**Kick-off: electric hexapod motion platform**

Our service company runs flight and vehicle trainers and builds its own field equipment. We need a six-legged electric motion platform to move a trainer cabin, 30 machines a year. It is a mid-priced machine: dependable, with no money spent on show.

**Load and motion**
- Gross moving load 1,500 kg, of which the cabin takes up to 1,300 kg. Its centre of gravity lies up to 800 mm above its mounting face.
- Leg stroke 650 mm, at 400 mm/s or more.
- From mid height, each alone: heave ±0.3 m, surge and sway ±0.45 m, roll and pitch ±20°, yaw ±30°.
- Heave acceleration of 6 m/s² at mid height.

**Site**
- Indoor halls with concrete floors, 10 to 35 °C, often dusty. Supply is 400 V three-phase. The drive cabinet is a separate project.
- Parked, it stands no higher than 1,450 mm and within a floor circle of 3.4 m.
- It is set down in one lift, by a hoist rated for 1,100 kg.

**Cabin interface**
Existing cabins have three feet, 120° apart, each with four M16 bolts. Two lie on the foot's centre line, 702 and 762 mm from the platform's centre. The other two are 732 mm out and 154 mm to either side.

**Safety and service**
- If power fails, the platform must hold its load in any position. If the brakes fail too, at full speed, the fall must end on cushioned stops, not metal on metal.
- Greasing, and any drive part due for change within five years, must be done on site with hand tools, with cabin and legs in place.

**Making it**
Our shop is a general machining and welding shop. Its lathes take work up to 750 mm long, and there is no budget for moulds, dies or casting patterns.

---

**What the cabin asks of one leg**

At mid height the weight is shared evenly: 1,500 kg × 9.81 / 6 / sin 58° = 2.9 kN a leg, or about 3.2 kN with the legs' own weight. Tilted and shifted, with the centre of gravity 800 mm up, one leg carries far more. I estimate 8.4 kN in the worst pose within the stroke and 9.8 kN at the end stops. Hard moves reach about 16 kN. These poses size the motor, the brake and the joints, and they remain to be tested.

**Keeping the legs short**

Lower pins stand 1,150 mm from the centre and upper pins 872 mm, in pairs 170 mm apart. A parked leg is 1,355 mm from pin to pin, which puts the cabin's mounting face 1,301 mm above the floor.

The simplest leg has its motor in line below the screw. A 237 mm motor adds at least 200 mm, so the platform would park at about 1.55 m. Even with the feet spread to the edge of the 3.4 m circle it would stand at about 1.46 m. The motor therefore sits beside the leg, 140.5 mm from its axis, and drives through belts.

**Force and speed from one small motor**

The screw is Ø40 with a 10 mm lead, behind pulleys of 30 and 60 teeth. The motor's 8 N m at stall gives 8 × 2 × 2π / 0.010 × 0.87 = 8.7 kN. A 25 mm lead would give 3.5 kN, and a 10 mm lead without reduction 4.4 kN; both fail. A 5 mm lead would need 4,800 rpm at 400 mm/s, and the nut is rated for 3,250. At 465 mm/s the chosen screw turns at 2,790 rpm and the motor at 5,580 of its 6,000.

Heaving at 6 m/s² takes about 4 N m for the load and 8 N m to speed up screw, pulleys and rotor, against a 25 N m peak.

The brake is in the motor. Its 16 N m holds 16 × 2 × 2π / 0.010 = 20 kN, twice the worst standing load. A 9 N m brake would hold 11 kN, too little margin, so the motor is ordered with the stronger one.

Since the brake acts through the belts, there are two of 15 mm instead of one of 30, and either must hold the leg. The cabinet has to check at each start that both are whole.

**Carrying the leg past its belts**

Belts wear, and they are endless. If the leg's structure passed through their loops, each change would mean taking the leg apart. A C-shaped steel chamber therefore carries the load outside the loops. Its 96 mm opening reaches below the screw's end, so belts slip out beneath it. In a 56 kN stop the cut section sees about 70 MPa, bending included.

A turned spigot, pressed into the tube and held by three M10 screws, puts the two angular contact bearings inside the recessed pulley, in the belts' plane. The tube is Ø125 with a 110 mm bore. The rod is Ø70/50: taken as a strut over the full 2,055 mm it buckles at π² × 210,000 × 872,000 / 2,055² = 428 kN.

A bush in the front cover and a band on the nut carrier guide the rod, 173 mm apart between their middles at full extension. The screw's free end runs in an acetal guide inside the rod. Unsupported, 740 mm of Ø40 screw would whirl near 3,200 rpm, too close to its working speed.

**When power and brakes both fail**

Each end has 25 mm of overrun beyond its limit switch, then cast polyurethane springs. The lower stack must take about 570 J of motion plus 8.4 kN × 38 mm, 890 J in all. It holds 1,140 J before metal meets metal. If the leg is let go at the switch, the overrun adds 210 J. The upper end then sees 430 J + 5.4 kN × 49 mm = 695 J, and holds only 650 J. A leg that fell freely from higher up would bring more, so the cabinet must also put braking resistors on the motors' windings whenever their torque is off. The estimated stop force is 56 kN, and 53 kN of pull at the upper end. These forces size the forks, rod and frame.

**Joints that swing through 73° and 93°**

A ball joint with ±30° of tilt cannot follow the legs. Each joint is a shaft in two taper roller bearings, ending in an eye on a cross pin. The lower swivels lean 10° and the upper ones 35°, so no leg lines up with its swivel, where the joint would lock.

The shaft is quenched and tempered 42CrMo4. In the hardest stop its front shoulder sees 56 kN × 61.5 mm / 12,300 mm³ = 280 MPa before the fillet's notch effect. The same cartridge serves all twelve places.

**A top frame of under 200 kg**

The gross limit leaves 200 kg for the frame and upper joints. A 30 mm triangular plate reaching the upper pins would weigh 233 kg. Three 90 × 8 box beams weigh 62 kg, and three welded corner boxes about 55 kg. The six upper joints add about 65 kg: 182 kg in all. The corners put the cabin's feet just inside the leg pairs.

Below, three separate brackets stand on floor plates with nine M12 anchors each. A closed base ring of the same beam would add about 118 kg to do what the concrete already does.

**Cutting 180 legs a year without tooling**

Plates are laser-cut, and milled only at seats, slots, pockets and weld bevels. Round parts are turned from bar or thick tube; spigot, clamp ring and front cover get their seats in one chucking. Tube and rod are too long for the lathes, so they are bought honed or ground, then cut to length, ground or threaded at the ends, drilled, and painted or chromed. The belt case is milled from aluminium plate. Motors, screws, bearings, belts, pulleys, buffers and seals are bought.

**Cables, air and dust**

Two 10 mm cables leave each motor, pass a clip on the belt case and hang in a loop beside the lower joint. Two normally closed switches sit on each tube. The rod displaces 2.5 litres of air a stroke, so each leg breathes through a silencer and foam filter.

**Assembly and service**

Each leg is built on the bench, then pinned to the hanging top frame; the brackets follow. The whole machine is lowered onto loose floor plates, bolted down, spaced with setting bars and anchored.

For new belts, the parked machine needs one screw out, the sleeve slid down, the case off, and the motor loosened and slid 8 mm inward. Joints and ball nuts have grease nipples within reach; the nut's lies behind a plug.

**Check against the brief**

- Gross load 1,500 kg, cabin 1,300 kg at 800 mm: 8.7 kN rated at stall against an estimated 8.4 kN. The margin is only 4%; motor heating to be tested.
- Stroke 650 mm: met. Speed: met at mid height, 465 mm/s. At 5,000 rpm the motor's continuous 5 N m gives only 5.5 kN, short of the worst pose's 8.4 kN. The heating over the hardest cycle must be worked out, and a larger motor fitted if need be; full speed in that pose is to be tested.
- Heave: met, ±0.386 m. Surge and sway: met, 0.55 m at the weaker side, where the longest leg reaches 2,030 mm.
- Roll, pitch and yaw: estimated at 27°, 25° and 38° at the weaker side; to be tested.
- Acceleration: about 12 of 25 N m; to be tested.
- Parked height 1.30 m and floor circle 3.08 m: met.
- Mass: estimated at 880 kg against the hoist's 1,100 kg, to be weighed.
- Cabin bolts and 400 V supply: met.
- Holding without power: met by calculation, 20 kN against 9.8 kN.
- Cushioned stop: to be tested; for a fall from higher up it relies on the cabinet's braking resistors. I expect about 35 of the 38 mm to be used at the lower end and 23 of 24 mm at the upper, when the springs are met at full speed. For a leg let go at the switch, the resistors must be proven or the upper stack lengthened. A motor that kept driving after both the switch and the encoder's limit had failed would still reach metal: this stays open until the cabinet gets a further cut-off.
- Concrete floor: the anchors' hold in a 53 kN stop isn't shown, and must be worked out.
- Dust and 10 to 35 °C: to be tested.
- Service: met for greasing and belts. A worn screw, bearing or buffer means taking the leg off; if one falls due within five years, the target is missed. Before release, the life of each must be worked out for the trainers' yearly hours and loads, and any part that falls short exchanged for a longer-lasting one. Rod, pulley and tube leave no room for a larger one, so they may have to grow with it, which adds weight and cost. None of this is in the model yet: it still has the screw, bearings and buffers whose life hasn't been worked out.
- No tooling: met. Lathe length: met except for tube and rod, 1,022 and 855 mm against 750 mm. How the shop grinds the tube's seat and threads the rod's ends must be settled, or both parts bought finished.
- Cost: not costed.

The joints are the weak spot in a hardest stop. The needle bearing's 59 kN static rating barely covers 56 kN, and the shaft's neck reaches an estimated 470 MPa of its 650 MPa yield. At the upper stop, the two tie bolts beside the belt opening carry about 15 kN each. Such a stop calls for an inspection before the machine runs again. Its force must be settled before release, and a larger bearing fitted if it exceeds 59 kN.

design.py (build123d, millimetres) builds the pieces and their assembly, and ends with product, the parts list, where each made piece names the folder of its shop programs. Part 1 of 3:

FILE: design.py
"""Electric hexapod motion base: six ball screw legs, 650 mm stroke, 1500 kg gross moving load."""

import math

from build123d import *


LOW = (Align.CENTER, Align.CENTER, Align.MIN)
HIGH = (Align.CENTER, Align.CENTER, Align.MAX)
PITCH = {5: 0.8, 6: 1, 8: 1.25, 10: 1.5, 16: 2}  # ISO 261 coarse
CLEAR = {5: 5.5, 6: 6.6, 8: 9, 10: 11, 16: 18}  # ISO 273
CAP_HEAD = {5: (8.5, 4), 6: (10, 5), 8: (13, 6), 10: (16, 8)}  # ISO 4762: head, key
BUTTON_HEAD = {6: (10.5, 4), 8: (14, 5), 10: (17.5, 6)}  # ISO 7380: head, key
S235, S355, CRMO, CASE_STEEL = "mild steel S235", "structural steel S355", "alloy steel 42CrMo4", "case-hardening steel 16MnCr5"
ALU, POM, NBR = "aluminium 6061-T6", "acetal (POM)", "rubber NBR"


def sin(angle):
    return math.sin(math.radians(angle))


def cos(angle):
    return math.cos(math.radians(angle))


def tan(angle):
    return math.tan(math.radians(angle))


def bolt_circle(d, angles, y=0):
    return [(d / 2 * cos(a), y + d / 2 * sin(a)) for a in angles]


def both_sides(points):
    return points + [(-x, y) for x, y in reversed(points) if x]


# ---- Axes
BASE_R, BASE_Z = 1150, 135  # lower pins: from the centre, above the floor
TOP_R = 872  # upper pins from the centre
PAIR = 85  # each joint from the middle of its pair
LEG_L = 1355  # pin to pin, parked
STROKE, OVERRUN = 650, 25  # between the limit switches, and from each to its buffer
TRAVEL = STROKE + 2 * OVERRUN
CRUSH, UPPER_CRUSH = 38, 24  # what the buffers give before metal meets metal
PAYLOAD = 1300  # kg: 1500 gross, less the frame and its joints
PAYLOAD_HEIGHT = 800  # the highest centre of gravity that the full payload may have, above the middle of the pads
BASE_TILT, TOP_TILT = 10, 35  # swivel axes: inward and up, outward and down
CORNERS = (0, 120, 240)
LEG_PLAN = math.hypot(TOP_R * sin(60) - PAIR * cos(60) - PAIR, BASE_R - TOP_R * cos(60) - PAIR * sin(60))
TOP_Z = BASE_Z + math.sqrt(LEG_L**2 - LEG_PLAN**2)

# ---- Floor plate and twin bracket: y inward from the lower pins
FLOOR_T, FLOOR_CORNER_R = 20, 10
FLOOR_OUTLINE = both_sides([(185, -380), (368, -88), (368, 92)])
ANCHORS = both_sides([(0, -334), (162, -334), (241, -204), (320, -67), (320, 46)])
ANCHOR_D, ANCHOR_HOLE = 12, 14
BASE_T, BASE_CORNER_R = 15, 3
BASE_TOP = FLOOR_T + BASE_T
BASE_OUTLINE = both_sides([(138, -286), (275, -48), (240, 12)])
BASE_BOLTS = both_sides([(0, -262), (110, -262), (192, -153), (172, -55)])  # every washer lies 3 or more clear of the ribs' 6 mm fillet welds
JACK_SCREWS = both_sides([(56, -264), (210, -22)])
WALL_T, WALL_R = 20, 70
RIB_T, RIB_TOE, RIB_LAND = 10, -210, 6
SIDE_RIB_H, MIDDLE_RIB_H = 60, 138
BAR_LEG, BAR_T, BAR_L, BAR_BEVEL = 60, 6, 2020, 20
BAR_HEEL = 780  # from the centre
BAR_HOLES, BAR_HOLE_D = both_sides([(925, 32), (985, 32)]), 10.5  # ISO 273 fine
BAR_TAPS = both_sides([((BAR_HEEL + y) * cos(30) - x * sin(30), BASE_R - (BAR_HEEL + y) * sin(30) - x * cos(30)) for x, y in BAR_HOLES[:2]])

# ---- Joint cartridge: origin on the pin, z toward the leg. Turned outlines are (diameter, z, chamfer).
JOINT_NOSE, JOINT_FLANGE, JOINT_SEAT, JOINT_BACK = -51, -100, -115, -185
JOINT_NOSE_D, JOINT_FLANGE_D, JOINT_PILOT_D, JOINT_LEAD_IN = 116, 140, 110, 0.8
JOINT_SCREWS = bolt_circle(125, [22.5 + 45 * k for k in range(8)])
FLUTE_D = 16
JOINT_NIPPLE_Z, EYE_NIPPLE_TILT, NIPPLE_TAP_L = -90, 35, 8  # between the taper bearings; on the eye, away from the leg
WALL_BACK = WALL_T - JOINT_SEAT  # rear face of the carrying plate, behind the pin
WALL_DOWN = (BASE_Z - BASE_TOP - WALL_BACK * sin(BASE_TILT)) / cos(BASE_TILT)
WALL_FOOT = WALL_DOWN * sin(BASE_TILT) - WALL_BACK * cos(BASE_TILT)
FRONT_BORE, FRONT_D, FRONT_T, FRONT_CORNER = 50, 82, 21.5, 3  # bearing JLM104948/JLM104910, whose wide corner clears the shaft's fillet
TAPER_BORE, TAPER_D, TAPER_T, TAPER_CORNER = 40, 68, 19, 1  # ISO 355 bearing 32008 at the rear
FRONT_RACE, TAPER_RACE = (17, 69), (14.5, 56.5)  # each cup's width and small bore
FRONT_SEAT_D, CUP_SEAT_D, CONE_SEAT_D = FRONT_D - 0.04, TAPER_D - 0.04, FRONT_BORE + 0.02  # P7 and m6; the rear cone slides
FRONT_CUP, REAR_CUP = -83, -156  # housing shoulders
CAGE_ROOM_D, CAGE_ROOM_Z = 74, -95
JOINT_SEAL = (62, 85, 8)  # DIN 3760; its lip points outward and lets spent grease pass
JOINT_SEAL_Z = -60
JOINT_BORE_D = 60
JOINT_SPIGOT_D = JOINT_PILOT_D - 0.4  # the play outlasts the welding of the carrying plate
CAP_THREAD, CAP_PITCH, CAP_RELIEF, JOINT_CAP_RIM = 70, 1.5, 3, -174
JOINT_OUTSIDE = [(JOINT_SPIGOT_D, JOINT_BACK, 4), (JOINT_SPIGOT_D, JOINT_SEAT), (JOINT_FLANGE_D, JOINT_SEAT, 0.5),
                 (JOINT_FLANGE_D, JOINT_FLANGE, 0.5), (JOINT_NOSE_D, JOINT_FLANGE), (JOINT_NOSE_D, JOINT_NOSE, 10)]
JOINT_INSIDE = [(CAP_THREAD, JOINT_BACK), (CAP_THREAD, JOINT_CAP_RIM + 1), (CUP_SEAT_D, JOINT_CAP_RIM + 1), (CUP_SEAT_D, REAR_CUP),
                (JOINT_BORE_D, REAR_CUP), (JOINT_BORE_D, CAGE_ROOM_Z), (CAGE_ROOM_D, CAGE_ROOM_Z), (CAGE_ROOM_D, FRONT_CUP), (FRONT_SEAT_D, FRONT_CUP),
                (FRONT_SEAT_D, JOINT_SEAL_Z, 0.5), (JOINT_SEAL[1], JOINT_SEAL_Z), (JOINT_SEAL[1], JOINT_NOSE, 0.8)]
JOINT_RELIEF = (CAP_THREAD + 0.4, JOINT_CAP_RIM, JOINT_CAP_RIM + CAP_RELIEF)
EYE_R, EYE_W, EYE_NECK_D, EYE_FLAT_END, EYE_LEAD_IN = 31, 34, 44, -37, 0.6
SHAFT_NECK, SHAFT_COLLAR, SHAFT_END, SHAFT_THREAD_L, LOCKNUT_PITCH = -35, -50, -190, 18, 1.5
# The shaft is bent most at the front cone's shoulder; cones lead from there to the eye's neck and to the rear journal.
# The neck is blended into the ball as into its cone, since the eye's bore ends close above the ball's root
SHAFT_SHOULDER, SHAFT_WAIST, SHAFT_FILLET, NECK_FILLET = FRONT_CUP + FRONT_T, -140, 2.8, 10
EYE_ROOT = -math.sqrt(EYE_R**2 - EYE_NECK_D**2 / 4)
SHAFT_OUTSIDE = [(TAPER_BORE, SHAFT_END, 1.2), (TAPER_BORE, SHAFT_WAIST), (CONE_SEAT_D, FRONT_CUP - 2), (CONE_SEAT_D, SHAFT_SHOULDER),
                 (JOINT_SEAL[0], SHAFT_SHOULDER, 0.8), (JOINT_SEAL[0], SHAFT_COLLAR), (EYE_NECK_D, SHAFT_NECK), (EYE_NECK_D, EYE_ROOT)]
JOINT_CAP_D, JOINT_CAP_END, JOINT_CAP_FLOOR, JOINT_CAP_BORE = 82, -205, -197, 61
JOINT_CAP_OUTSIDE = [(JOINT_CAP_D, JOINT_CAP_END, 4), (JOINT_CAP_D, JOINT_BACK), (CAP_THREAD, JOINT_BACK), (CAP_THREAD, JOINT_CAP_RIM, 1)]
JOINT_CAP_RELIEF = (CAP_THREAD - 2.3, JOINT_BACK, JOINT_BACK + CAP_RELIEF)
CAP_VENT_D = 2  # spent grease leaves the rear bearing here
CAP_PINS, CAP_PIN_D, CAP_PIN_L = bolt_circle(56, (0, 180)), 6, 4.5  # for a DIN 3116 face spanner
JOINT_CAP_INSIDE = [(CAP_VENT_D, JOINT_CAP_END), (CAP_VENT_D, JOINT_CAP_FLOOR), (JOINT_CAP_BORE, JOINT_CAP_FLOOR),
                    (JOINT_CAP_BORE, JOINT_CAP_RIM, 0.5)]
PIN_D, NEEDLE_D, NEEDLE_W = 30, 42, 30  # ISO 1206 bearing RNA6905: 59 kN static, against 16 kN in the hardest move
NEEDLE_SEAT_D, NEEDLE_RACE_D, NEEDLE_RIB = NEEDLE_D - 0.04, 36, 2  # its ring is pressed in
WASHER_T = 3  # the thrust washers sit in the eye's bore; their chamfers lead it into the fork
WASHER_OUTSIDE, WASHER_INSIDE = [(NEEDLE_D - 0.2, 0), (NEEDLE_D - 0.2, WASHER_T, 1)], [(PIN_D + 0.2, 0), (PIN_D + 0.2, WASHER_T)]
FORK_R, FORK_W, FORK_NECK_D, FORK_THROAT = 35, 58, 60, 37
WASHER_BAND, GAP_BAND, EYE_PLAY = 0.07, 0.1, 0.3  # washers (js13) and gap, plus or minus; the eye's end play outlasts them
FORK_GAP = NEEDLE_W + 2 * WASHER_T + EYE_PLAY
FORK_ROOT = math.sqrt(FORK_R**2 - FORK_NECK_D**2 / 4)
# The pin is stepped: its raceway passes the first ear freely, a draw bolt pulls both seats home, and its screw clamps it to the far ear alone
PIN_HEAD_D, PIN_TIP_D, PIN_TIGHT, PIN_TAP_L = 31, 24, 0.025, 15
PIN_TIP, PIN_SHOULDER, PIN_TOP = 0.3 - FORK_W / 2, -FORK_GAP / 2, FORK_W / 2 + 3
PIN_OUTSIDE = [(PIN_TIP_D + PIN_TIGHT, PIN_TIP, 0.8), (PIN_TIP_D + PIN_TIGHT, PIN_SHOULDER), (PIN_D, PIN_SHOULDER, 0.8), (PIN_D, FORK_GAP / 2),
               (PIN_HEAD_D + PIN_TIGHT, FORK_GAP / 2 + 1.5), (PIN_HEAD_D + PIN_TIGHT, PIN_TOP, 2.5)]
PIN_RELIEF = (PIN_TIP_D - 0.6, PIN_SHOULDER - 1.5, PIN_SHOULDER)
PIN_WASHER = (10.5, 28, 4)  # DIN 6340

# ---- Leg: origin on the lower pin, z along the leg, y toward the motor
FOOT_BOSS, FOOT_FACE, FORK_SEAT, FOOT_TOP = 81, 85, 86, 100
CASE_Z, CASE_FLOOR, FLANGE_Z, FLANGE_TOP = 175, 180, 216, 228
TUBE_D, TUBE_BORE, TUBE_Z, TUBE_TOP = 125, 110, 243, 1265
TUBE_MOUTH = [(TUBE_BORE, TUBE_TOP - 2), (TUBE_BORE + 1, TUBE_TOP)]  # lead-in for guide band and O-ring
FORK_SCREWS = bolt_circle(34, (45, 135, 225, 315))
FORK_TAP_L = 20
FOOT_BOLTS = bolt_circle(113, [67.5 + 45 * k for k in range(8)])
FOOT_SCREWS, TIE_BOLTS, FOOT_TAP_L = FOOT_BOLTS[:2], FOOT_BOLTS[2:], 12  # the two below the chamber's window are short
FORK_PILOT_D, FORK_SHOULDER = 56, FOOT_BOSS - 0.5
LOWER_FORK_OUTSIDE = [(FORK_NECK_D, FORK_ROOT), (FORK_NECK_D, FORK_SHOULDER), (FORK_PILOT_D - 0.06, FORK_SHOULDER), (FORK_PILOT_D - 0.06, FORK_SEAT, 1)]
JOURNAL_D, THRUST_D, THRUST_W, THRUST_Z = 30, 72, 19, 178  # two sealed ball screw support bearings, back to back
THRUST_TOP = THRUST_Z + 2 * THRUST_W
SCREW_SEAL = (40, 62, 7)  # DIN 3760
SLEEVE_D, SLEEVE_T = 127, 1.5
FOOT_D, FOOT_BOSS_D, FOOT_PILOT_L = SLEEVE_D - 2 * SLEEVE_T - 0.4, 90, 3
CHAMBER_TOP, PULLEY_ROOM_D = FLANGE_Z + 2, 101
FOOT_OUTSIDE = [(FOOT_BOSS_D, FOOT_BOSS, 1), (FOOT_BOSS_D, FOOT_FACE), (FOOT_D, FOOT_FACE, 1), (FOOT_D, FOOT_TOP, 0.3),
                (PULLEY_ROOM_D - 0.06, FOOT_TOP), (PULLEY_ROOM_D - 0.06, FOOT_TOP + FOOT_PILOT_L, 0.8)]
FOOT_SOCKET = [(FORK_PILOT_D, FOOT_BOSS, 0.5), (FORK_PILOT_D, FORK_SEAT)]
# The chamber's wall carries the leg past the belts, wholly outside their loops. Its window, behind the sleeve, reaches below the screw's end, so that
# the belts come out with the leg in place
WINDOW_W, WINDOW_Z, WINDOW_R = 96, 119, 12
CHAMBER_OUTSIDE = [(FOOT_D, FOOT_TOP, 0.3), (FOOT_D, CASE_Z), (TUBE_D, CASE_Z), (TUBE_D, CHAMBER_TOP, 0.5)]
CHAMBER_INSIDE = [(PULLEY_ROOM_D, FOOT_TOP, 0.6), (PULLEY_ROOM_D, CHAMBER_TOP, 0.3)]
# The spigot is pressed into a seat that is ground true to the honed bore. Its nose holds the screw's bearings inside the pulley, and its pilot centres
# the chamber; the tie bolts clamp the motor flange between the two, so that nothing is welded on a leg
COLLAR_Z, WELL_Z, SPIGOT_TOP, WELL_D = 223, 229, 278, 93
NOSE_D, NOSE_Z, SHOULDER_D = 81, THRUST_Z - 7, 62
RING_THREAD, RING_PITCH, RING_Z, RING_RELIEF = 75, 1.5, 219, 3
TUBE_SEAT_D, TUBE_SEAT_TOP = TUBE_BORE + 0.5, SPIGOT_TOP + 1
SPIGOT_PILOT_D, SPIGOT_D = PULLEY_ROOM_D - 0.1, TUBE_SEAT_D + 0.07
SPIGOT_OUTSIDE = [(NOSE_D, NOSE_Z, 0.8), (NOSE_D, FLANGE_Z, 0.8), (SPIGOT_PILOT_D, FLANGE_Z, 0.5), (SPIGOT_PILOT_D, COLLAR_Z), (TUBE_D, COLLAR_Z),
                  (TUBE_D, TUBE_Z), (SPIGOT_D, TUBE_Z), (SPIGOT_D, SPIGOT_TOP, 1)]
SPIGOT_INSIDE = [(SHOULDER_D, NOSE_Z, 0.5), (SHOULDER_D, THRUST_Z), (THRUST_D, THRUST_Z), (THRUST_D, RING_Z, 0.75), (RING_THREAD, RING_Z),
                 (RING_THREAD, WELL_Z), (WELL_D, WELL_Z, 3), (WELL_D, SPIGOT_TOP, 1)]
SPIGOT_RELIEF, RING_THREAD_RELIEF = (TUBE_BORE - 1, TUBE_Z, TUBE_Z + 3), (RING_THREAD + 0.2, RING_Z, RING_Z + RING_RELIEF)
SPIGOT_SCREW_Z, SPIGOT_SCREW_ANGLES, TIE_TAP_L = 267, (90, 210, 330), 14
# The clamp ring meets nothing but the outer rings, so that it clamps them whatever their width. It holds the screw's seal, and its tube guides the
# lower buffer and keeps it off the screw
SCREW_SEAL_Z, SCREW_WAY_D, RING_TUBE_D, RING_TOP = THRUST_TOP + 1, 42, 46, 305
RING_PINS, RING_PIN_D = bolt_circle(54, (0, 90, 180, 270)), 5  # for a tubular pin spanner
RING_OUTSIDE = [(THRUST_D - 0.1, THRUST_TOP, 0.5), (THRUST_D - 0.1, RING_Z + 1), (RING_THREAD, RING_Z + 2.5), (RING_THREAD, WELL_Z),
                (RING_TUBE_D, WELL_Z), (RING_TUBE_D, RING_TOP, 1)]
RING_INSIDE = [(SCREW_SEAL[1], THRUST_TOP, 0.6), (SCREW_SEAL[1], SCREW_SEAL_Z + SCREW_SEAL[2]), (SCREW_WAY_D, SCREW_SEAL_Z + SCREW_SEAL[2]),
               (SCREW_WAY_D, RING_TOP)]

BELT_PITCH, BELT_TEETH, BELT_W = 5, 102, 15  # two ISO 13050 belts 510-5M-15
BELT_BACK, BELT_LAND, BELT_TOOTH = 1.2, 0.57, 1.9  # from the pitch line
SCREW_TEETH, MOTOR_TEETH = 60, 30
PULLEY_Z, PULLEY_TOP, DIVIDER_T = 182, 215, 1  # the motor pulley's three flanges guide and part the two belts
BELT_Z = (PULLEY_Z + PULLEY_TOP) / 2
BELT_LEVELS = [BELT_Z + side * (PULLEY_TOP - PULLEY_Z + DIVIDER_T) / 4 for side in (-1, 1)]
MOTOR_Y = 140.5
PULLEY_CUP_D, PULLEY_WEB_Z, PULLEY_HUB_D, PULLEY_HUB_Z = 89, 164, 45, 151
CASE_R, CASE_NOSE_R, CASE_NOSE = 65, 85, 222
CASE_TAIL, CASE_NOTCH_D = 10, TUBE_D + 1  # the case ends against the chamber, and comes off sideways
POCKET_R, POCKET_NOSE_R = 50.5, 68
CASE_RIM_D, CASE_BOSS_R = 153, 12
CASE_SCREWS = both_sides([(63, 38), (65.5, 58), (68, 78)] + bolt_circle(CASE_RIM_D, (-12, 28, 72), MOTOR_Y))
CASE_DOWELS = bolt_circle(CASE_RIM_D, (60, 120), MOTOR_Y)
SIGHT_RUN, SIGHT_Z = 57, 202  # behind this plug on each side, a lamp shows both belts
DOWEL_D, DOWEL_L, DOWEL_IN = 10, 36, 12  # ISO 2338
DOWEL_TIGHT, DOWEL_SLIP = DOWEL_D - 0.03, DOWEL_D + 0.03
CLAMP_Z, CLAMP_SPAN, CLAMP_T, CLAMP_W = 201, 16, 2, 12
CABLE_D = 10

MOTOR_W, MOTOR_FLANGE_T, MOTOR_BODY_L, MOTOR_L = 96, 10, 164, 237
MOTOR_PILOT_D, MOTOR_SHAFT_D, MOTOR_SHAFT_L = 95, 19, 40  # IEC 60072 flange FF115
MOTOR_IN, MOTOR_OUT = 8, 2  # the motor slides in to free the belts, and out to tension them
MOTOR_SHIFT, SLOT_Y = MOTOR_IN + MOTOR_OUT, MOTOR_Y + (MOTOR_OUT - MOTOR_IN) / 2
MOTOR_HOLES = bolt_circle(115, (45, 135, 225, 315))
MOTOR_SCREWS = [(x, y + MOTOR_Y) for x, y in MOTOR_HOLES]
MOTOR_WASHER = (8.4, 16, 1.6)  # ISO 7089
# The motor is screwed to a slide under the flange, which the tension screw draws outward; the slide's tail keeps the slots shut
SLIDE_W, SLIDE_T, SLIDE_CORNER_R, SLIDE_BORE, SLIDE_PLAY, SLIDE_TAP_L = 100, 8, 10, 60, 0.5, 17
SLIDE_L, SLIDE_Y, SLIDE_Z = SLIDE_W + MOTOR_IN, MOTOR_Y - MOTOR_IN / 2, FLANGE_Z + SLIDE_PLAY
MOTOR_KEY_Z, MOTOR_HUB_D, MOTOR_SET_Z = -19, 38, -6.5
SOCKET_X, SOCKET_Y, SOCKET_Z, SOCKET_D, SOCKET_L = 11.5, 60.5, 182, 17, 10  # M17 sockets
PLUG_D, PLUG_L = 21, 48
FLANGE_BORE, FLANGE_SEAT_D, MOTOR_SEAT_D = PULLEY_ROOM_D + 0.1, TUBE_D + 0.4, MOTOR_PILOT_D + 0.1

SCREW_D, LEAD, SCREW_END, SCREW_TOP = 40, 10, 136, 1155
TIP_D, TIP_BEARING_D, TIP_W, TIP_GROOVE_D = 20, 42, 12, 19  # bearing 6004
CLIP_T, CLIP_GROOVE = 1.2, 1.3  # DIN 471
NUT_D, NUT_FLANGE_D, NUT_FLATS, NUT_FLANGE_T, NUT_L = 63, 93, 70, 14, 70  # DIN 69051-5
NUT_SCREWS = bolt_circle(78, (15, 45, 135, 165, 195, 225, 315, 345))
NUT_TAP_L = 14
NUT_PORT_D = 8  # DIN 69051-5: M8 x 1, in the flange's round rim
# Each buffer is a stack of cast polyurethane springs of 97 Shore A (55 MPa), piloted in their bores and parted by steel discs. The lower one gives
# 1.6 kN a mm and holds 1140 J, the upper 2.3 kN a mm and 650 J. With neither brake nor braking resistors, the most loaded leg (8.4 kN, with 570 J in
# rotor, screw and cabin at full speed) runs 35 mm into the lower one, at 56 kN, and the most pulled (5.4 kN, 430 J) 23 mm into the upper one.
# Sizes are bore, diameter and thickness
DISC_T = 1
BUFFER, BUFFER_DISC = (RING_TUBE_D, 76, 50), (RING_TUBE_D + 0.5, WELL_D - 2, DISC_T)
BUFFER_LEVELS = [WELL_Z + k * (BUFFER[2] + DISC_T) for k in range(2)]
# The striker's boss meets the ball nut between the screw heads; its rim grips the upper spring
STRIKER_D, STRIKER_T, STRIKER_BOSS_D, STRIKER_L, STRIKER_RIM, STRIKER_GRIP = 88, 6, 62, 15, 5, 0.5
STRIKER_OUTSIDE = [(STRIKER_BOSS_D, 0, 1), (STRIKER_BOSS_D, STRIKER_L - STRIKER_T), (STRIKER_D, STRIKER_L - STRIKER_T, 2), (STRIKER_D, STRIKER_L + STRIKER_RIM, 1)]
STRIKER_INSIDE = [(RING_TUBE_D + 2, 0), (RING_TUBE_D + 2, STRIKER_L, 1), (BUFFER[1] - STRIKER_GRIP, STRIKER_L), (BUFFER[1] - STRIKER_GRIP, STRIKER_L + STRIKER_RIM, 1)]
NUT_Z = BUFFER_LEVELS[-1] + BUFFER[2] + STRIKER_L
NUT_SEAT = NUT_Z + NUT_FLANGE_T
CARRIER_Z, CARRIER_NECK, CARRIER_FLOOR, CARRIER_TOP = SPIGOT_TOP + CRUSH, 381, NUT_Z + NUT_L + 1, 456
CARRIER_D, CARRIER_NECK_D, CARRIER_SKIRT_D = 109, 80, 95  # the switches sense its body
UPPER_BUFFER, UPPER_DISC = (CARRIER_NECK_D - 1, 98, 21), (CARRIER_NECK_D + 0.5, 103, DISC_T)  # the discs pass beyond the switch's reach
UPPER_LEVELS = [CARRIER_NECK + k * (UPPER_BUFFER[2] + DISC_T) for k in range(3)]
UPPER_TOP = UPPER_LEVELS[-1] + UPPER_BUFFER[2]
# The upper springs are stretched onto the carrier's neck, which also pilots their discs; the last snaps behind a lip, at the end of a long ramp
UPPER_GROOVE = (UPPER_BUFFER[0], UPPER_TOP - 5, UPPER_TOP)
UPPER_RAMP = [(UPPER_GROOVE[0] / 2, UPPER_GROOVE[1]), (CARRIER_NECK_D / 2, UPPER_LEVELS[-1])]
GUIDE_Z, GUIDE_W, GUIDE_GROOVE_D = 321, 20, 106.9  # ISO 10766
CARRIER_VENTS, CARRIER_VENT_D = bolt_circle(96, (*range(60, 121, 15), *range(240, 301, 15))), 8  # past the nut's flats and the upper buffer
CARRIER_VENT_L = CARRIER_NECK - NUT_SEAT + 1
GREASE_Z, GREASE_WAY_D = NUT_SEAT - NUT_FLANGE_T / 2, 13.5
GREASE_ANGLE, GREASE_PORT_D = 280, 16  # parked, the nut's nipple lies behind this plug, whose hole the guide band spans
ROD_D, ROD_BORE, ROD_Z, ROD_TOP = 70, 50, 420, 1275
ROD_SEAT_D = ROD_D + 0.06  # bush and socket round the ground rod stock
FORK_THREAD, ROD_PITCH, RELIEF = 52, 2, 5
ROD_THREAD_L, ROD_TAP_L, SOCKET_PILOT_L, FORK_SPIGOT_L = 27, 45, 10, 40
SPANNER_Z, SPANNER_D = CARRIER_TOP + 7, 10  # a pin spanner holds the rod by these holes, which also vent it and never reach the seal
FORK_SHIM = (FORK_THREAD + 0.5, ROD_D - 1, 1)  # 2 thick as sold; each layer of 0.05 that is peeled off turns the piston 9 degrees
CARRIER_SET_Z, ROD_SET_Z = CARRIER_TOP - 6, ROD_TOP - 7
DIMPLE_D, DIMPLE_L = 5, 0.2  # spotted through the carrier once the thread is tight
CARRIER_OUTSIDE = [(CARRIER_D, CARRIER_Z, 1), (CARRIER_D, CARRIER_NECK, 1), (CARRIER_NECK_D, CARRIER_NECK), (CARRIER_NECK_D, CARRIER_TOP, 1.5)]
GUIDE_GROOVE = (GUIDE_GROOVE_D, GUIDE_Z, GUIDE_Z + GUIDE_W)
CARRIER_RELIEF = (ROD_D + 0.5, ROD_Z, ROD_Z + RELIEF)
CARRIER_INSIDE = [(CARRIER_SKIRT_D, CARRIER_Z, 0.5), (CARRIER_SKIRT_D, NUT_SEAT), (NUT_D + 0.04, NUT_SEAT, 0.8), (NUT_D + 0.04, CARRIER_FLOOR),
                  (ROD_BORE, CARRIER_FLOOR), (ROD_BORE, ROD_Z), (ROD_SEAT_D, ROD_Z), (ROD_SEAT_D, CARRIER_TOP, 0.8)]
ROD_CHAMFER = 1.5
ROD_OUTSIDE = [(ROD_D, ROD_Z, ROD_CHAMFER), (ROD_D, ROD_TOP, ROD_CHAMFER)]
ROD_INSIDE = [(ROD_BORE, ROD_Z), (ROD_BORE, ROD_TOP - ROD_TAP_L), (FORK_THREAD, ROD_TOP - ROD_TAP_L), (FORK_THREAD, ROD_TOP)]
FORK_COLLAR, FORK_COLLAR_T = LEG_L - ROD_TOP - FORK_SHIM[2], 10
FORK_RELIEF = (FORK_THREAD - 3, FORK_COLLAR, FORK_COLLAR + 12)  # the set screw bears here
UPPER_FORK_OUTSIDE = [(FORK_NECK_D, FORK_ROOT), (FORK_NECK_D, FORK_COLLAR - FORK_COLLAR_T), (ROD_D, FORK_COLLAR - FORK_COLLAR_T / 2),
                      (ROD_D, FORK_COLLAR, 0.5), (FORK_THREAD, FORK_COLLAR), (FORK_THREAD, FORK_COLLAR + FORK_SPIGOT_L, 1.5)]
TIP_LIP, TIP_BARB_D = 3, TIP_BEARING_D - 0.8  # the ring snaps over its bearing
TIP_RING_OUTSIDE = [(ROD_BORE - 0.4, -TIP_LIP, 1), (ROD_BORE - 0.4, TIP_W + TIP_LIP, 1)]
TIP_RING_INSIDE = [(TIP_BARB_D + 1.2, -TIP_LIP), (TIP_BARB_D, -1), (TIP_BARB_D, TIP_W - 1), (TIP_BEARING_D - 4, TIP_W - 1),
                   (TIP_BEARING_D - 4, TIP_W + TIP_LIP)]
TIP_RING_SEAT = (TIP_BEARING_D, 0, TIP_W + 0.1)

COVER_Z, COVER_TOP = UPPER_TOP + TRAVEL, 1240  # sunk in the tube, so that the fork stays out of the seal in a buffer stop
BUSH_D, BUSH_L, BUSH_Z = 75, 40, 1184  # ISO 3547
GALLERY_D, GALLERY_TOP = CARRIER_NECK_D + 1, CARRIER_TOP + TRAVEL + UPPER_CRUSH
WIPER_D, WIPER_H = 80, 7  # ISO 6195
ROD_SEAL_H = 8  # it shares the wiper's seat
ROD_SEAL_Z = COVER_TOP - WIPER_H - ROD_SEAL_H
ORING_GROOVE, ORING_CORD = (106, 1200, 1203.2), 2.4
COVER_OUTSIDE = [(TUBE_BORE - 0.1, COVER_Z, 1.5), (TUBE_BORE - 0.1, COVER_TOP, 1)]
COVER_INSIDE = [(GALLERY_D, COVER_Z, 0.5), (GALLERY_D, GALLERY_TOP), (ROD_D + 2, GALLERY_TOP), (ROD_D + 2, BUSH_Z), (BUSH_D, BUSH_Z),
                (BUSH_D, ROD_SEAL_Z, 0.5), (WIPER_D, ROD_SEAL_Z), (WIPER_D, COVER_TOP, 0.5)]
COVER_SCREW_Z, COVER_SCREW_ANGLES, SINK_D = 1175, (90, 210, 330), 22.4  # ISO 10642 M10
PORT_Z, PORT_ANGLES, PORT_D, PORT_PITCH, PORT_PLUG_L = 277, (25, 155), 27, 1.5, 7  # to inspect the lower buffer and draw off spent grease
BLANK_AT = (90, 1068)  # angle, z
SWITCHES, SWITCH_D = ((250, CARRIER_Z + OVERRUN), (230, CARRIER_NECK + OVERRUN + STROKE)), 8  # angle, z
SWITCH_HEAD, SWITCH_TAIL = 17, 12  # cable outlet: above the tube, beside the barrel
JUNCTION_AT, JUNCTION_D, JUNCTION_L, JUNCTION_SIDE = (318, 122, SLEEVE_D / 2), 20, 50, 17

# ---- Breather: the air that the rod moves, 1.8 l/s, passes a block, an expansion silencer and a foam dust filter
CAN_Y, CAN_D, CAN_BORE, CAN_Z, CAN_TOP, CAN_HEAD_TOP = -130, 100, 92, 905, 1123, 1135
CAN_THREAD, CAN_PITCH, CAN_THREAD_L, CAN_RELIEF = 95, 1.5, 15, 3
NECK_THREAD, NECK_L, AIR_D, AIR_Z = 20, 13, 12, 1160
NECK_DEPTH = AIR_Z + AIR_D / 2 + 1 - CAN_HEAD_TOP
CAN_OUTSIDE = [(CAN_D, CAN_Z), (CAN_D, CAN_TOP)]
CAN_INSIDE = [(CAN_THREAD, CAN_Z), (CAN_THREAD, CAN_Z + CAN_THREAD_L), (CAN_BORE, CAN_Z + CAN_THREAD_L),
              (CAN_BORE, CAN_TOP - CAN_THREAD_L), (CAN_THREAD, CAN_TOP - CAN_THREAD_L), (CAN_THREAD, CAN_TOP)]
CAN_RELIEFS = [(CAN_THREAD + 0.4, z, z + CAN_RELIEF) for z in (CAN_Z + CAN_THREAD_L - CAN_RELIEF, CAN_TOP - CAN_THREAD_L)]
HEAD_OUTSIDE = [(CAN_THREAD, CAN_TOP - CAN_THREAD_L + CAN_RELIEF, 1), (CAN_THREAD, CAN_TOP), (CAN_D, CAN_TOP), (CAN_D, CAN_HEAD_TOP, 3),
                (NECK_THREAD, CAN_HEAD_TOP), (NECK_THREAD, CAN_HEAD_TOP + NECK_L, 1)]
HEAD_RELIEFS = [(CAN_THREAD - 2.3, CAN_TOP - CAN_RELIEF, CAN_TOP), (NECK_THREAD - 2.3, CAN_HEAD_TOP, CAN_HEAD_TOP + CAN_RELIEF)]
BOWL_D, BOWL_Z, BOWL_FLOOR = 90, 825, 833
FILTER_D, FILTER_L, BOWL_VENTS, VENT_D = 78, 80, bolt_circle(50, range(0, 360, 60)), 8
FILTER_SQUEEZE = 3
BOWL_OUTSIDE = [(BOWL_D, BOWL_Z, 3), (BOWL_D, CAN_Z), (CAN_THREAD, CAN_Z, 1), (CAN_THREAD, CAN_Z + CAN_THREAD_L, 1)]
BOWL_INSIDE = [(FILTER_D, BOWL_FLOOR), (FILTER_D, CAN_Z + CAN_THREAD_L, 1)]
BLOCK_W, BLOCK_END, BLOCK_TOP, BLOCK_CORNER_R = 40, -145.5, 1185, 4
BLOCK_SCREW_X, BLOCK_SCREW_Z = 10, 1177
BAND_Z, BAND_W, BAND_T, LINER_W, LINER_T = 932, 20, 0.8, 30, 2
BOWL_CLAMP_Z, BOWL_CLAMP_W = 911, 9
CAN_SLIT_W, CAN_SLIT_L = 3, 11  # four slits let the clamp close the canister on the bowl's thread
SADDLE_W = 50

# ---- Top frame: at each corner y runs inward and z up from the upper pins
FRAME_TOP, FRAME_BACK = 150, 217
FACE_W, FACE_DOWN = 374, 72
FACE_UP = (FRAME_TOP - WALL_BACK * sin(TOP_TILT)) / cos(TOP_TILT)
BACK_W, BACK_T, BACK_H = 398, 10, 100  # flat behind the whole end of each beam, and 10 longer for its fillet weld
FLOOR_RUN = (FRAME_BACK - BACK_T - FACE_DOWN * sin(TOP_TILT)) / cos(TOP_TILT) - WALL_BACK  # the corner's floor backs the beams' lower walls
CHEEK_T, CHEEK_CORNER_R = 12, 18
PAD_T, PAD_WINDOW_D, PAD_WINDOWS = 20, 100, both_sides([(PAIR, 138)])
# The pad's root face lies on the corner's face; above it a groove of 65 degrees is welded full along the whole pad, and ground flush
PAD_ROOT, PAD_BEVEL = 3, 30
PAD_FRONT = (WALL_BACK - (FRAME_TOP - PAD_T + PAD_ROOT) * sin(TOP_TILT)) / cos(TOP_TILT)
PAYLOAD_HOLES = both_sides([(0, 110), (0, 170), (154, 140)])  # M16
BEAM_W, BEAM_T, BEAM_CORNER_R, BEAM_R = 90, 8, 12, 405
BEAM_MITRE = 30
BEAM_HALF = (TOP_R - FRAME_BACK - BEAM_R * sin(BEAM_MITRE)) / cos(BEAM_MITRE)
BEAM_VENT_D = 6
TIE_X, TIE_W, TIE_T = 188, 7.6, 1.6

# ---- Cable ways: a loop beside each lower joint, then over the floor toward the cabinet
FLOOR_CLIP_X, LEAD_CLIP_X, CLIP_Y, CLIP_TAB = (180, -180), (20, -85), 80, 20  # from the floor plate's origin
FLOOR_CLIP_D, LEAD_CLIP_D = 18, 5
FLOOR_CLIP_Z, LEAD_CLIP_Z = 70, FLOOR_T + CLAMP_T + LEAD_CLIP_D / 2  # the motor cables pass above the bracket's bolt heads
EARTH_AT, LUG_T = (-30, -10), 1
LOCK_WASHER = (6.4, 11, 0.7)  # DIN 6798 A, drawn flat and without its teeth
MOTOR_LOOP = [(222, -190, 285), (218, -235, 220), (208, -215, 148), (192, -125, 118), (182, -20, 92)]
SWITCH_LOOPS = [[(30, 45, 150), (20, 30, 70)], [(-150, 55, 90), (-120, 35, 45)]]
DROPS = [[(130, -975), (46, -879), (-54, -709)], [(-190, -950), (-185, -798), (-145, -650)], [(700, 560), (560, 440)], [(850, 335), (650, 335)],
         [(-880, 325), (-650, 295)], [(-720, 600), (-540, 400)]]
BRANCHES = [[(-104, -534), (-30, -260), (100, -40)], [(400, 335), (220, 295), (125, 180), (140, 70)], [(-338, 233), (4, 70)]]
TRUNK = [(260, 20), (738, 5), (1112, 46), (1400, 90)]
DROP_Z, BRANCH_Z, TRUNK_Z = 38, 30, 36
LEAD_R = TUBE_D / 2 + 3
LOWER_LEAD = [(260, 290, 78), (284, 250, 76), (312, 215, 75), (328, 180, 75)]  # angle, z, radius; an adhesive pad holds it wherever it lies at LEAD_R
UPPER_LEAD = [(206, 1043, 77), (208, 985, 71), (230, 932, 70), (240, 880, LEAD_R), (250, 770, 67), (260, 650, LEAD_R), (280, 480, 67),
              (305, 320, LEAD_R), (320, 245, 72), (333, 190, 77)]
# Free lengths; the loops reach round the joints in the farthest pose
PLUG_RUN, LOOP_RUN, SWITCH_RUNS, TRUNK_RUN = 163, 630, (290, 265), 1143
DROP_RUNS, SWITCH_DROP_RUNS, BRANCH_RUNS = (622, 544, 568, 626, 700, 682), (554, 539, 563, 586, 664, 665), (706, 575, 639)
EARTH_RUN, EARTH_DROP_RUNS = 83, (540, 566, 654)
LOWER_LEAD_RUNS, UPPER_LEAD_RUNS = (224,), (212, 233, 336, 185)


# ---- Shared sketches and features
def contour(corners, inside=False):
    """(radius, z) along a turned outline, with its chamfers."""
    points = [Vector(c[0] / 2, c[1]) for c in corners]
    face = Vector(1 if inside else -1, 0)
    line = []
    for corner, before, here, after in zip(corners, [points[0] + face] + points, points, points[1:] + [points[-1] + face]):
        line += [here + (other - here).normalized() * corner[2] for other in (before, after)] if len(corner) > 2 else [here]
    return [(p.X, p.Y) for p in line]


def section(points):
    with BuildSketch(Plane.XZ) as half:
        Polygon(*points, align=None)
    return half.sketch


def turned(outside, inside=None):
    bore = contour(inside, True) if inside else [(0, outside[0][1]), (0, outside[-1][1])]
    return section(contour(outside) + bore[::-1])


def bored(inside):
    return section(contour(inside, True) + [(0, inside[-1][1]), (0, inside[0][1])])


def ring(d, other_d, z0, z1):
    return section([(d / 2, z0), (other_d / 2, z0), (other_d / 2, z1), (d / 2, z1)])


def pear(r, other_r, y):
    """Two circles, at the origin and at y, with their tangents."""
    lean = math.degrees(math.asin((r - other_r) / y))
    a, b = (r * cos(lean), r * sin(lean)), (other_r * cos(lean), y + other_r * sin(lean))
    way = math.copysign(1, y)
    with BuildSketch() as outline:
        with BuildLine():
            Line(a, b)
            ThreePointArc(b, (0, y + way * other_r), (-b[0], b[1]))
            Line((-b[0], b[1]), (-a[0], a[1]))
            ThreePointArc((-a[0], a[1]), (0, -way * r), a)
        make_face()
    return outline.sketch


def flange_outline():
    with BuildSketch() as outline:
        add(pear(CASE_R, CASE_NOSE_R, MOTOR_Y))
        for boss in CASE_DOWELS:
            with Locations(boss):
                Circle(CASE_BOSS_R)
            fillet([v for v in outline.vertices() if abs(v.distance_to(boss) - CASE_BOSS_R) + abs(v.distance_to((0, MOTOR_Y)) - CASE_NOSE_R) < 0.01], CASE_BOSS_R)
        with Locations((0, CASE_NOSE)):
            Rectangle(CASE_NOSE_R, CASE_NOSE_R, align=(Align.CENTER, Align.MIN), mode=Mode.SUBTRACT)
    return outline.sketch


def case_outline():
    with BuildSketch() as outline:
        add(flange_outline())
        with Locations((0, CASE_TAIL)):
            Rectangle(2 * CASE_NOSE_R, CASE_NOSE_R, align=(Align.CENTER, Align.MAX), mode=Mode.SUBTRACT)
    return outline.sketch


def motor_slots():
    """In the flange: the way of the motor's pilot, and of its screws on each side."""
    x, y = MOTOR_HOLES[0]
    with BuildSketch() as pilot:
        SlotCenterToCenter(MOTOR_SHIFT, MOTOR_SEAT_D, rotation=90)
    with BuildSketch() as screws:
        SlotCenterToCenter(2 * y + MOTOR_SHIFT, CLEAR[8], rotation=90)
    return [Pos(across, SLOT_Y, FLANGE_TOP) * slot.sketch for across, slot in ((0, pilot), (-x, screws), (x, screws))]


def slide_pocket():
    with BuildSketch(Plane.XY.offset(FLANGE_Z)) as pocket:
        with Locations((0, SLIDE_Y + SLOT_Y - MOTOR_Y)):
            RectangleRounded(SLIDE_W + 2 * SLIDE_PLAY, SLIDE_L + MOTOR_SHIFT + 2 * SLIDE_PLAY, SLIDE_CORNER_R)
    return pocket.sketch


def chamber_window():
    with BuildSketch(Plane((0, TUBE_D / 2, WINDOW_Z), (0, 0, 1), (0, 1, 0))) as window:
        RectangleRounded(CHAMBER_TOP - WINDOW_Z + WINDOW_R + 1, WINDOW_W, WINDOW_R, align=(Align.MIN, Align.CENTER))
    return window.sketch


def radial(angle, z, r=TUBE_D / 2):
    """A place on a round wall: z points out of it, y along the leg."""
    return Plane((r * cos(angle), r * sin(angle), z), (-sin(angle), cos(angle), 0), (cos(angle), sin(angle), 0)).location


def on_top(points, z):
    return [Pos(x, y, z) for x, y in points]


def underneath(points, z):
    return [Pos(x, y, z) * Rot(180, 0, 0) for x, y in points]


def holes(places, d, depth):
    with Locations(*places):
        Cylinder(d / 2, depth, align=HIGH, mode=Mode.SUBTRACT)


def blind_holes(places, d, depth):
    holes(places, d, depth)
    with Locations(*[p * Pos(0, 0, -depth) for p in places]):
        Cone(0, d / 2, d / 2 / tan(59), align=HIGH, mode=Mode.SUBTRACT)


def blind_taps(places, d, depth):
    blind_holes(places, d - PITCH[d], depth + 3 * PITCH[d])
    holes(places, d, depth)


def joint_seats():
    """Pilot bores and tapped holes for two cartridges."""
    for x in (-PAIR, PAIR):
        with Locations((x, 0, WALL_T)):
            CounterSinkHole(JOINT_PILOT_D / 2, JOINT_PILOT_D / 2 + JOINT_LEAD_IN, counter_sink_angle=90)
        holes([Pos(x, 0) * p for p in on_top(JOINT_SCREWS, WALL_T)], 8, WALL_T)


FLOOR_CLIP_PLACES, LEAD_CLIP_PLACES = ([Pos(x, CLIP_Y, FLOOR_T) * Rot(0, 0, turn) * Pos(CLIP_TAB, 0) for x, turn in zip(xs, (0, 180))]
                                       for xs in (FLOOR_CLIP_X, LEAD_CLIP_X))
EARTH_CLIP_PLACE = Pos(EARTH_AT[0] + CLIP_TAB, CLIP_Y, FLOOR_T)
CLIP_PLACES = FLOOR_CLIP_PLACES + LEAD_CLIP_PLACES + [EARTH_CLIP_PLACE]
NOSE_PLACE, TENSION_PLACE = radial(90, CLAMP_Z, CASE_NOSE), radial(90, SLIDE_Z + SLIDE_T / 2, CASE_NOSE)
SLIDE_TAP_PLACE = radial(90, SLIDE_Z + SLIDE_T / 2, SLIDE_Y + SLIDE_L / 2)
JOINT_NIPPLE_PLACE, EYE_NIPPLE_PLACE = radial(90, JOINT_NIPPLE_Z, JOINT_NOSE_D / 2), Rot(EYE_NIPPLE_TILT, 0, 0) * Pos(0, 0, EYE_R)
NUT_NIPPLE_PLACE, DIMPLE_PLACE = radial(0, GREASE_Z, NUT_FLANGE_D / 2), radial(180, CARRIER_SET_Z, ROD_D / 2)
CASE_LEAN = math.degrees(math.asin((CASE_NOSE_R - CASE_R) / MOTOR_Y))
SIGHT_PLACES = [radial(90 - side * (90 + CASE_LEAN), SIGHT_Z, CASE_R) * Pos(side * SIGHT_RUN, 0) for side in (1, -1)]
SPANNER_PLACES = [radial(a, SPANNER_Z, ROD_D / 2) for a in (90, 270)]
SPIGOT_SCREW_PLACES = [radial(a, SPIGOT_SCREW_Z) for a in SPIGOT_SCREW_ANGLES]
BLOCK_SCREW_PLACES = [Pos(x, 0) * radial(270, BLOCK_SCREW_Z, -BLOCK_END) for x in (-BLOCK_SCREW_X, BLOCK_SCREW_X)]


# ---- Base
def make_floor_plate():
    with BuildPart() as plate:
        with BuildSketch() as outline:
            Polygon(*FLOOR_OUTLINE, align=None)
            fillet(outline.vertices(), FLOOR_CORNER_R)
        extrude(amount=FLOOR_T)
        holes(on_top(ANCHORS, FLOOR_T), ANCHOR_HOLE, FLOOR_T)
        holes(on_top(BASE_BOLTS, FLOOR_T), 16, FLOOR_T)
        holes(CLIP_PLACES, 5, FLOOR_T)
    return plate.part


def make_bracket_base():
    with BuildPart() as base:
        with BuildSketch() as outline:
            Polygon(*BASE_OUTLINE, align=None)
            fillet(outline.vertices(), BASE_CORNER_R)
        extrude(amount=BASE_T)
        holes(on_top(BASE_BOLTS, BASE_T), CLEAR[16], BASE_T)
        holes(on_top(JACK_SCREWS + BAR_TAPS, BASE_T), 10, BASE_T)
        holes(on_top([EARTH_AT], BASE_T), 6, BASE_T)
    return base.part


def make_bracket_wall():
    with BuildPart() as wall:
        with BuildSketch() as outline:
            with Locations((0, -WALL_DOWN)):
                Rectangle(2 * (PAIR + WALL_R), WALL_DOWN + WALL_R, align=(Align.CENTER, Align.MIN))
            fillet(outline.vertices().group_by(Axis.Y)[-1], WALL_R)
        extrude(amount=WALL_T)
        joint_seats()
    return wall.part


def rib_outline(height, lap):
    """Triangular rib behind the leaning wall; lap is how far it covers the wall's end."""
    foot = WALL_FOOT + lap
    top = foot - height * tan(BASE_TILT)
    with BuildSketch() as outline:
        Polygon((RIB_TOE, 0), (foot, 0), (top, height), (top - lap - RIB_LAND, height), (RIB_TOE, RIB_LAND), align=None)
    return outline.sketch


def make_middle_rib():
    with BuildPart() as rib:
        extrude(rib_outline(MIDDLE_RIB_H, 0), RIB_T)
    return rib.part


def make_side_rib():
    with BuildPart() as rib:
        extrude(rib_outline(SIDE_RIB_H, WALL_T / 2), RIB_T)
    return rib.part


def make_setting_bar():
    with BuildPart() as bar:
        with BuildSketch(Plane.YZ):
            Polygon((0, 0), (BAR_LEG, 0), (BAR_LEG, BAR_T), (BAR_T, BAR_T), (BAR_T, BAR_LEG), (0, BAR_LEG), align=None)
        extrude(amount=BAR_L / 2, both=True)
        with BuildSketch(Plane.XZ):
            Trapezoid(BAR_L, BAR_LEG, 90 - BAR_BEVEL, align=(Align.CENTER, Align.MIN))
        extrude(amount=BAR_LEG, both=True, mode=Mode.INTERSECT)
        holes(on_top(BAR_HOLES, BAR_T), BAR_HOLE_D, BAR_T)
    return bar.part


# ---- Joints
def make_joint_housing():
    with BuildPart() as housing:
        revolve(turned(JOINT_OUTSIDE, JOINT_INSIDE), Axis.Z)
        revolve(ring(JOINT_BORE_D, *JOINT_RELIEF), Axis.Z, mode=Mode.SUBTRACT)
        holes(on_top(JOINT_SCREWS, JOINT_NOSE), FLUTE_D, JOINT_NOSE - JOINT_FLANGE)
        holes(on_top(JOINT_SCREWS, JOINT_FLANGE), CLEAR[8], JOINT_FLANGE - JOINT_SEAT)
        holes([JOINT_NIPPLE_PLACE], 6 - PITCH[6], JOINT_NOSE_D / 2)
        holes([JOINT_NIPPLE_PLACE], 6, NIPPLE_TAP_L)
    return housing.part


def make_joint_shaft():
    with BuildPart() as shaft:
        revolve(turned(SHAFT_OUTSIDE[:-1] + [(EYE_NECK_D, 0)]), Axis.Z)
        for z, r in ((SHAFT_SHOULDER, SHAFT_FILLET), (SHAFT_NECK, NECK_FILLET)):
            fillet(shaft.edges().filter_by(GeomType.CIRCLE).sort_by_distance((0, 0, z))[0], r)
        Sphere(EYE_R)
        fillet(shaft.edges().filter_by(Plane.XY).sort_by_distance((0, 0, EYE_ROOT))[0], NECK_FILLET)
        with Locations(*[(side * (EYE_W + EYE_R) / 2, 0, EYE_FLAT_END) for side in (-1, 1)]):
            Box(EYE_R, 3 * EYE_R, 3 * EYE_R, align=LOW, mode=Mode.SUBTRACT)
        with Locations(radial(0, 0, EYE_W / 2)):
            CounterSinkHole(NEEDLE_SEAT_D / 2, NEEDLE_SEAT_D / 2 + EYE_LEAD_IN, counter_sink_angle=90)
        holes([EYE_NIPPLE_PLACE], 6, EYE_R)
    return shaft.part

def make_joint_cap():
    with BuildPart() as cap:
        revolve(turned(JOINT_CAP_OUTSIDE, JOINT_CAP_INSIDE), Axis.Z)
        revolve(ring(JOINT_CAP_D, *JOINT_CAP_RELIEF), Axis.Z, mode=Mode.SUBTRACT)
        blind_holes(underneath(CAP_PINS, JOINT_CAP_END), CAP_PIN_D, CAP_PIN_L)
    return cap.part


def make_joint_pin():
    with BuildPart() as pin:
        revolve(turned(PIN_OUTSIDE), Axis.Z)
        revolve(ring(PIN_D, *PIN_RELIEF), Axis.Z, mode=Mode.SUBTRACT)
        blind_taps(underneath([(0, 0)], PIN_TIP), 10, PIN_TAP_L)
    return pin.part


def knuckle():
    """Ball end of a fork, with its gap, flats and pin hole."""
    Cylinder(FORK_NECK_D / 2, FORK_THROAT, align=LOW)
    Sphere(FORK_R)
    with Locations((0, 0, FORK_THROAT)):
        Box(FORK_GAP, 3 * FORK_R, 3 * FORK_R, align=HIGH, mode=Mode.SUBTRACT)
        with GridLocations(FORK_W + FORK_R, 0, 2, 1):
            Box(FORK_R, 3 * FORK_R, 3 * FORK_R, align=HIGH, mode=Mode.SUBTRACT)
    with Locations(radial(0, 0, FORK_W / 2)):
        Hole(PIN_TIP_D / 2)
        CounterSinkHole(PIN_HEAD_D / 2, PIN_HEAD_D / 2 + EYE_LEAD_IN, FORK_W / 2, counter_sink_angle=90)


def make_lower_fork():
    with BuildPart() as fork:
        revolve(turned([(FORK_NECK_D, FORK_THROAT)] + LOWER_FORK_OUTSIDE[1:]), Axis.Z)
        knuckle()
        blind_taps(on_top(FORK_SCREWS, FORK_SEAT), 10, FORK_TAP_L)
    return fork.part


def make_upper_fork():
    with BuildPart() as fork:
        revolve(turned([(FORK_NECK_D, FORK_THROAT)] + UPPER_FORK_OUTSIDE[1:]), Axis.Z)
        revolve(ring(ROD_D, *FORK_RELIEF), Axis.Z, mode=Mode.SUBTRACT)
        knuckle()
    return fork.part


# ---- Leg
def make_end_cover():
    with BuildPart() as cover:
        revolve(turned(FOOT_OUTSIDE), Axis.Z)
        revolve(bored(FOOT_SOCKET), Axis.Z, mode=Mode.SUBTRACT)
        holes([Pos(0, 0, FOOT_TOP + FOOT_PILOT_L)], FOOT_BOSS_D, FOOT_PILOT_L)
        holes(on_top(FORK_SCREWS, FOOT_TOP), CLEAR[10], FOOT_TOP - FORK_SEAT)
        holes(on_top(FOOT_BOLTS, FOOT_TOP), CLEAR[6], FOOT_TOP - FOOT_FACE)
    return cover.part


def make_bearing_chamber():
    with BuildPart() as chamber:
        revolve(turned(CHAMBER_OUTSIDE, CHAMBER_INSIDE), Axis.Z)
        extrude(chamber_window(), -TUBE_D / 2, mode=Mode.SUBTRACT)
        holes(on_top(TIE_BOLTS, CHAMBER_TOP), CLEAR[6], CHAMBER_TOP - FOOT_TOP)
        blind_taps(underneath(FOOT_SCREWS, FOOT_TOP), 6, FOOT_TAP_L)
        holes([radial(*JUNCTION_AT)], 5, TUBE_D / 4)
    return chamber.part


def make_chamber_sleeve():
    with BuildPart() as sleeve:
        revolve(ring(SLEEVE_D - 2 * SLEEVE_T, SLEEVE_D, FOOT_FACE, CASE_Z), Axis.Z)
        holes([radial(*JUNCTION_AT)], CLEAR[5], 2 * SLEEVE_T)
    return sleeve.part


def make_clamp_ring():
    with BuildPart() as clamp:
        revolve(turned(RING_OUTSIDE, RING_INSIDE), Axis.Z)
        holes(on_top(RING_PINS, WELL_Z), RING_PIN_D, WELL_Z - THRUST_TOP)
    return clamp.part


def make_belt_case():
    with BuildPart() as case:
        extrude(Pos(0, 0, CASE_Z) * case_outline(), FLANGE_Z - CASE_Z)
        extrude(Pos(0, 0, CASE_FLOOR) * pear(POCKET_R, POCKET_NOSE_R, MOTOR_Y), FLANGE_Z - CASE_FLOOR, mode=Mode.SUBTRACT)
        holes([Pos(0, 0, FLANGE_Z)], CASE_NOTCH_D, FLANGE_Z - CASE_Z)
        holes(on_top(CASE_SCREWS, FLANGE_Z), CLEAR[5], FLANGE_Z - CASE_Z)
        holes(on_top(CASE_DOWELS, FLANGE_Z), DOWEL_SLIP, FLANGE_Z - CASE_Z)
        holes([NOSE_PLACE], 5, POCKET_NOSE_R)
        holes(SIGHT_PLACES, 8, POCKET_R)
    return case.part


def make_motor_flange():
    thick = FLANGE_TOP - FLANGE_Z
    with BuildPart() as flange:
        extrude(Pos(0, 0, FLANGE_Z) * flange_outline(), thick)
        holes([Pos(0, 0, FLANGE_TOP)], FLANGE_SEAT_D, FLANGE_TOP - COLLAR_Z)
        holes(underneath([(0, 0)], FLANGE_Z), FLANGE_SEAT_D, CHAMBER_TOP - FLANGE_Z)
        with Locations((0, 0, COLLAR_Z)):
            CounterSinkHole(FLANGE_BORE / 2, FLANGE_BORE / 2 + EYE_LEAD_IN, counter_sink_angle=90)
        for slot in motor_slots():
            extrude(slot, -thick, mode=Mode.SUBTRACT)
        extrude(slide_pocket(), SLIDE_T + SLIDE_PLAY, mode=Mode.SUBTRACT)
        for points, d in ((TIE_BOLTS, CLEAR[6]), (CASE_SCREWS, 5), (CASE_DOWELS, DOWEL_TIGHT)):
            holes(on_top(points, FLANGE_TOP), d, thick)
        holes([TENSION_PLACE], CLEAR[5], CASE_NOSE - MOTOR_Y)
    return flange.part


def make_motor_slide():
    with BuildPart() as slide:
        with BuildSketch(Plane.XY.offset(SLIDE_Z)):
            with Locations((0, SLIDE_Y)):
                RectangleRounded(SLIDE_W, SLIDE_L, SLIDE_CORNER_R)
            with Locations((0, MOTOR_Y)):
                Circle(SLIDE_BORE / 2, mode=Mode.SUBTRACT)
        extrude(amount=SLIDE_T)
        holes(underneath(MOTOR_SCREWS, SLIDE_Z), 8, SLIDE_T)
        holes([SLIDE_TAP_PLACE], 5 - PITCH[5], SLIDE_W / 2)
        holes([SLIDE_TAP_PLACE], 5, SLIDE_TAP_L)
    return slide.part


def make_tube_spigot():
    with BuildPart() as spigot:
        revolve(turned(SPIGOT_OUTSIDE, SPIGOT_INSIDE), Axis.Z)
        revolve(ring(TUBE_D, *SPIGOT_RELIEF), Axis.Z, mode=Mode.SUBTRACT)
        revolve(ring(SHOULDER_D, *RING_THREAD_RELIEF), Axis.Z, mode=Mode.SUBTRACT)
        blind_taps(underneath(TIE_BOLTS, COLLAR_Z), 6, TIE_TAP_L)
        holes(SPIGOT_SCREW_PLACES, 10, TUBE_D / 3)
    return spigot.part


def make_tube():
    wall = TUBE_D - TUBE_BORE
    with BuildPart() as tube:
        revolve(turned([(TUBE_D, TUBE_Z), (TUBE_D, TUBE_TOP)], [(TUBE_BORE, TUBE_Z), *TUBE_MOUTH]), Axis.Z)
        holes(underneath([(0, 0)], TUBE_Z), TUBE_SEAT_D, TUBE_SEAT_TOP - TUBE_Z)
        holes([radial(a, PORT_Z) for a in PORT_ANGLES], PORT_D, wall)
        holes([radial(GREASE_ANGLE, GREASE_Z)], GREASE_PORT_D, wall)
        holes([radial(*at) for at in SWITCHES], SWITCH_D, wall)
        holes([radial(*BLANK_AT)], 6, wall)
        holes([radial(270, AIR_Z)], AIR_D, wall)
        holes(BLOCK_SCREW_PLACES, 6, -BLOCK_END)
        sinks = [radial(a, COVER_SCREW_Z) for a in COVER_SCREW_ANGLES]
        holes(sinks + SPIGOT_SCREW_PLACES, CLEAR[10], wall)
        with Locations(*sinks):
            Cone(0, SINK_D / 2, SINK_D / 2, align=HIGH, mode=Mode.SUBTRACT)
    return tube.part


def make_nut_carrier():
    with BuildPart() as carrier:
        revolve(turned(CARRIER_OUTSIDE, CARRIER_INSIDE), Axis.Z)
        for groove in (GUIDE_GROOVE, UPPER_GROOVE):
            revolve(ring(TUBE_BORE, *groove), Axis.Z, mode=Mode.SUBTRACT)
        revolve(section(UPPER_RAMP + [(CARRIER_NECK_D / 2, UPPER_GROOVE[1])]), Axis.Z, mode=Mode.SUBTRACT)
        revolve(ring(ROD_BORE, *CARRIER_RELIEF), Axis.Z, mode=Mode.SUBTRACT)
        blind_taps(underneath(NUT_SCREWS, NUT_SEAT), 8, NUT_TAP_L)
        blind_holes(on_top(CARRIER_VENTS, CARRIER_NECK), CARRIER_VENT_D, CARRIER_VENT_L)
        holes([radial(0, GREASE_Z)], GREASE_WAY_D, TUBE_D / 2)
        holes([radial(180, CARRIER_SET_Z)], 6, TUBE_D / 2)
    return carrier.part


def make_rod():
    with BuildPart() as rod:
        revolve(turned(ROD_OUTSIDE, ROD_INSIDE), Axis.Z)
        holes([radial(90, ROD_SET_Z)], 6, TUBE_D / 2)
        holes(SPANNER_PLACES, SPANNER_D, ROD_D / 3)
        blind_holes([DIMPLE_PLACE], DIMPLE_D, DIMPLE_L)
    return rod.part


def make_tip_ring():
    with BuildPart() as guide:
        revolve(turned(TIP_RING_OUTSIDE, TIP_RING_INSIDE), Axis.Z)
        revolve(ring(TIP_D, *TIP_RING_SEAT), Axis.Z, mode=Mode.SUBTRACT)
    return guide.part


def make_sleeve(bore, d, length):
    with BuildPart() as sleeve:
        revolve(ring(bore, d, 0, length), Axis.Z)
    return sleeve.part


def make_buffer_disc():
    return make_sleeve(*BUFFER_DISC)


def make_upper_buffer_disc():
    return make_sleeve(*UPPER_DISC)


def make_striker():
    with BuildPart() as striker:
        revolve(turned(STRIKER_OUTSIDE, STRIKER_INSIDE), Axis.Z)
    return striker.part


def make_front_cover():
    with BuildPart() as cover:
        revolve(turned(COVER_OUTSIDE, COVER_INSIDE), Axis.Z)
        revolve(ring(TUBE_D, *ORING_GROOVE), Axis.Z, mode=Mode.SUBTRACT)
        holes([radial(a, COVER_SCREW_Z) for a in COVER_SCREW_ANGLES], 10, TUBE_D / 3)
        holes([radial(270, AIR_Z)], AIR_D, TUBE_D / 3)
    return cover.part
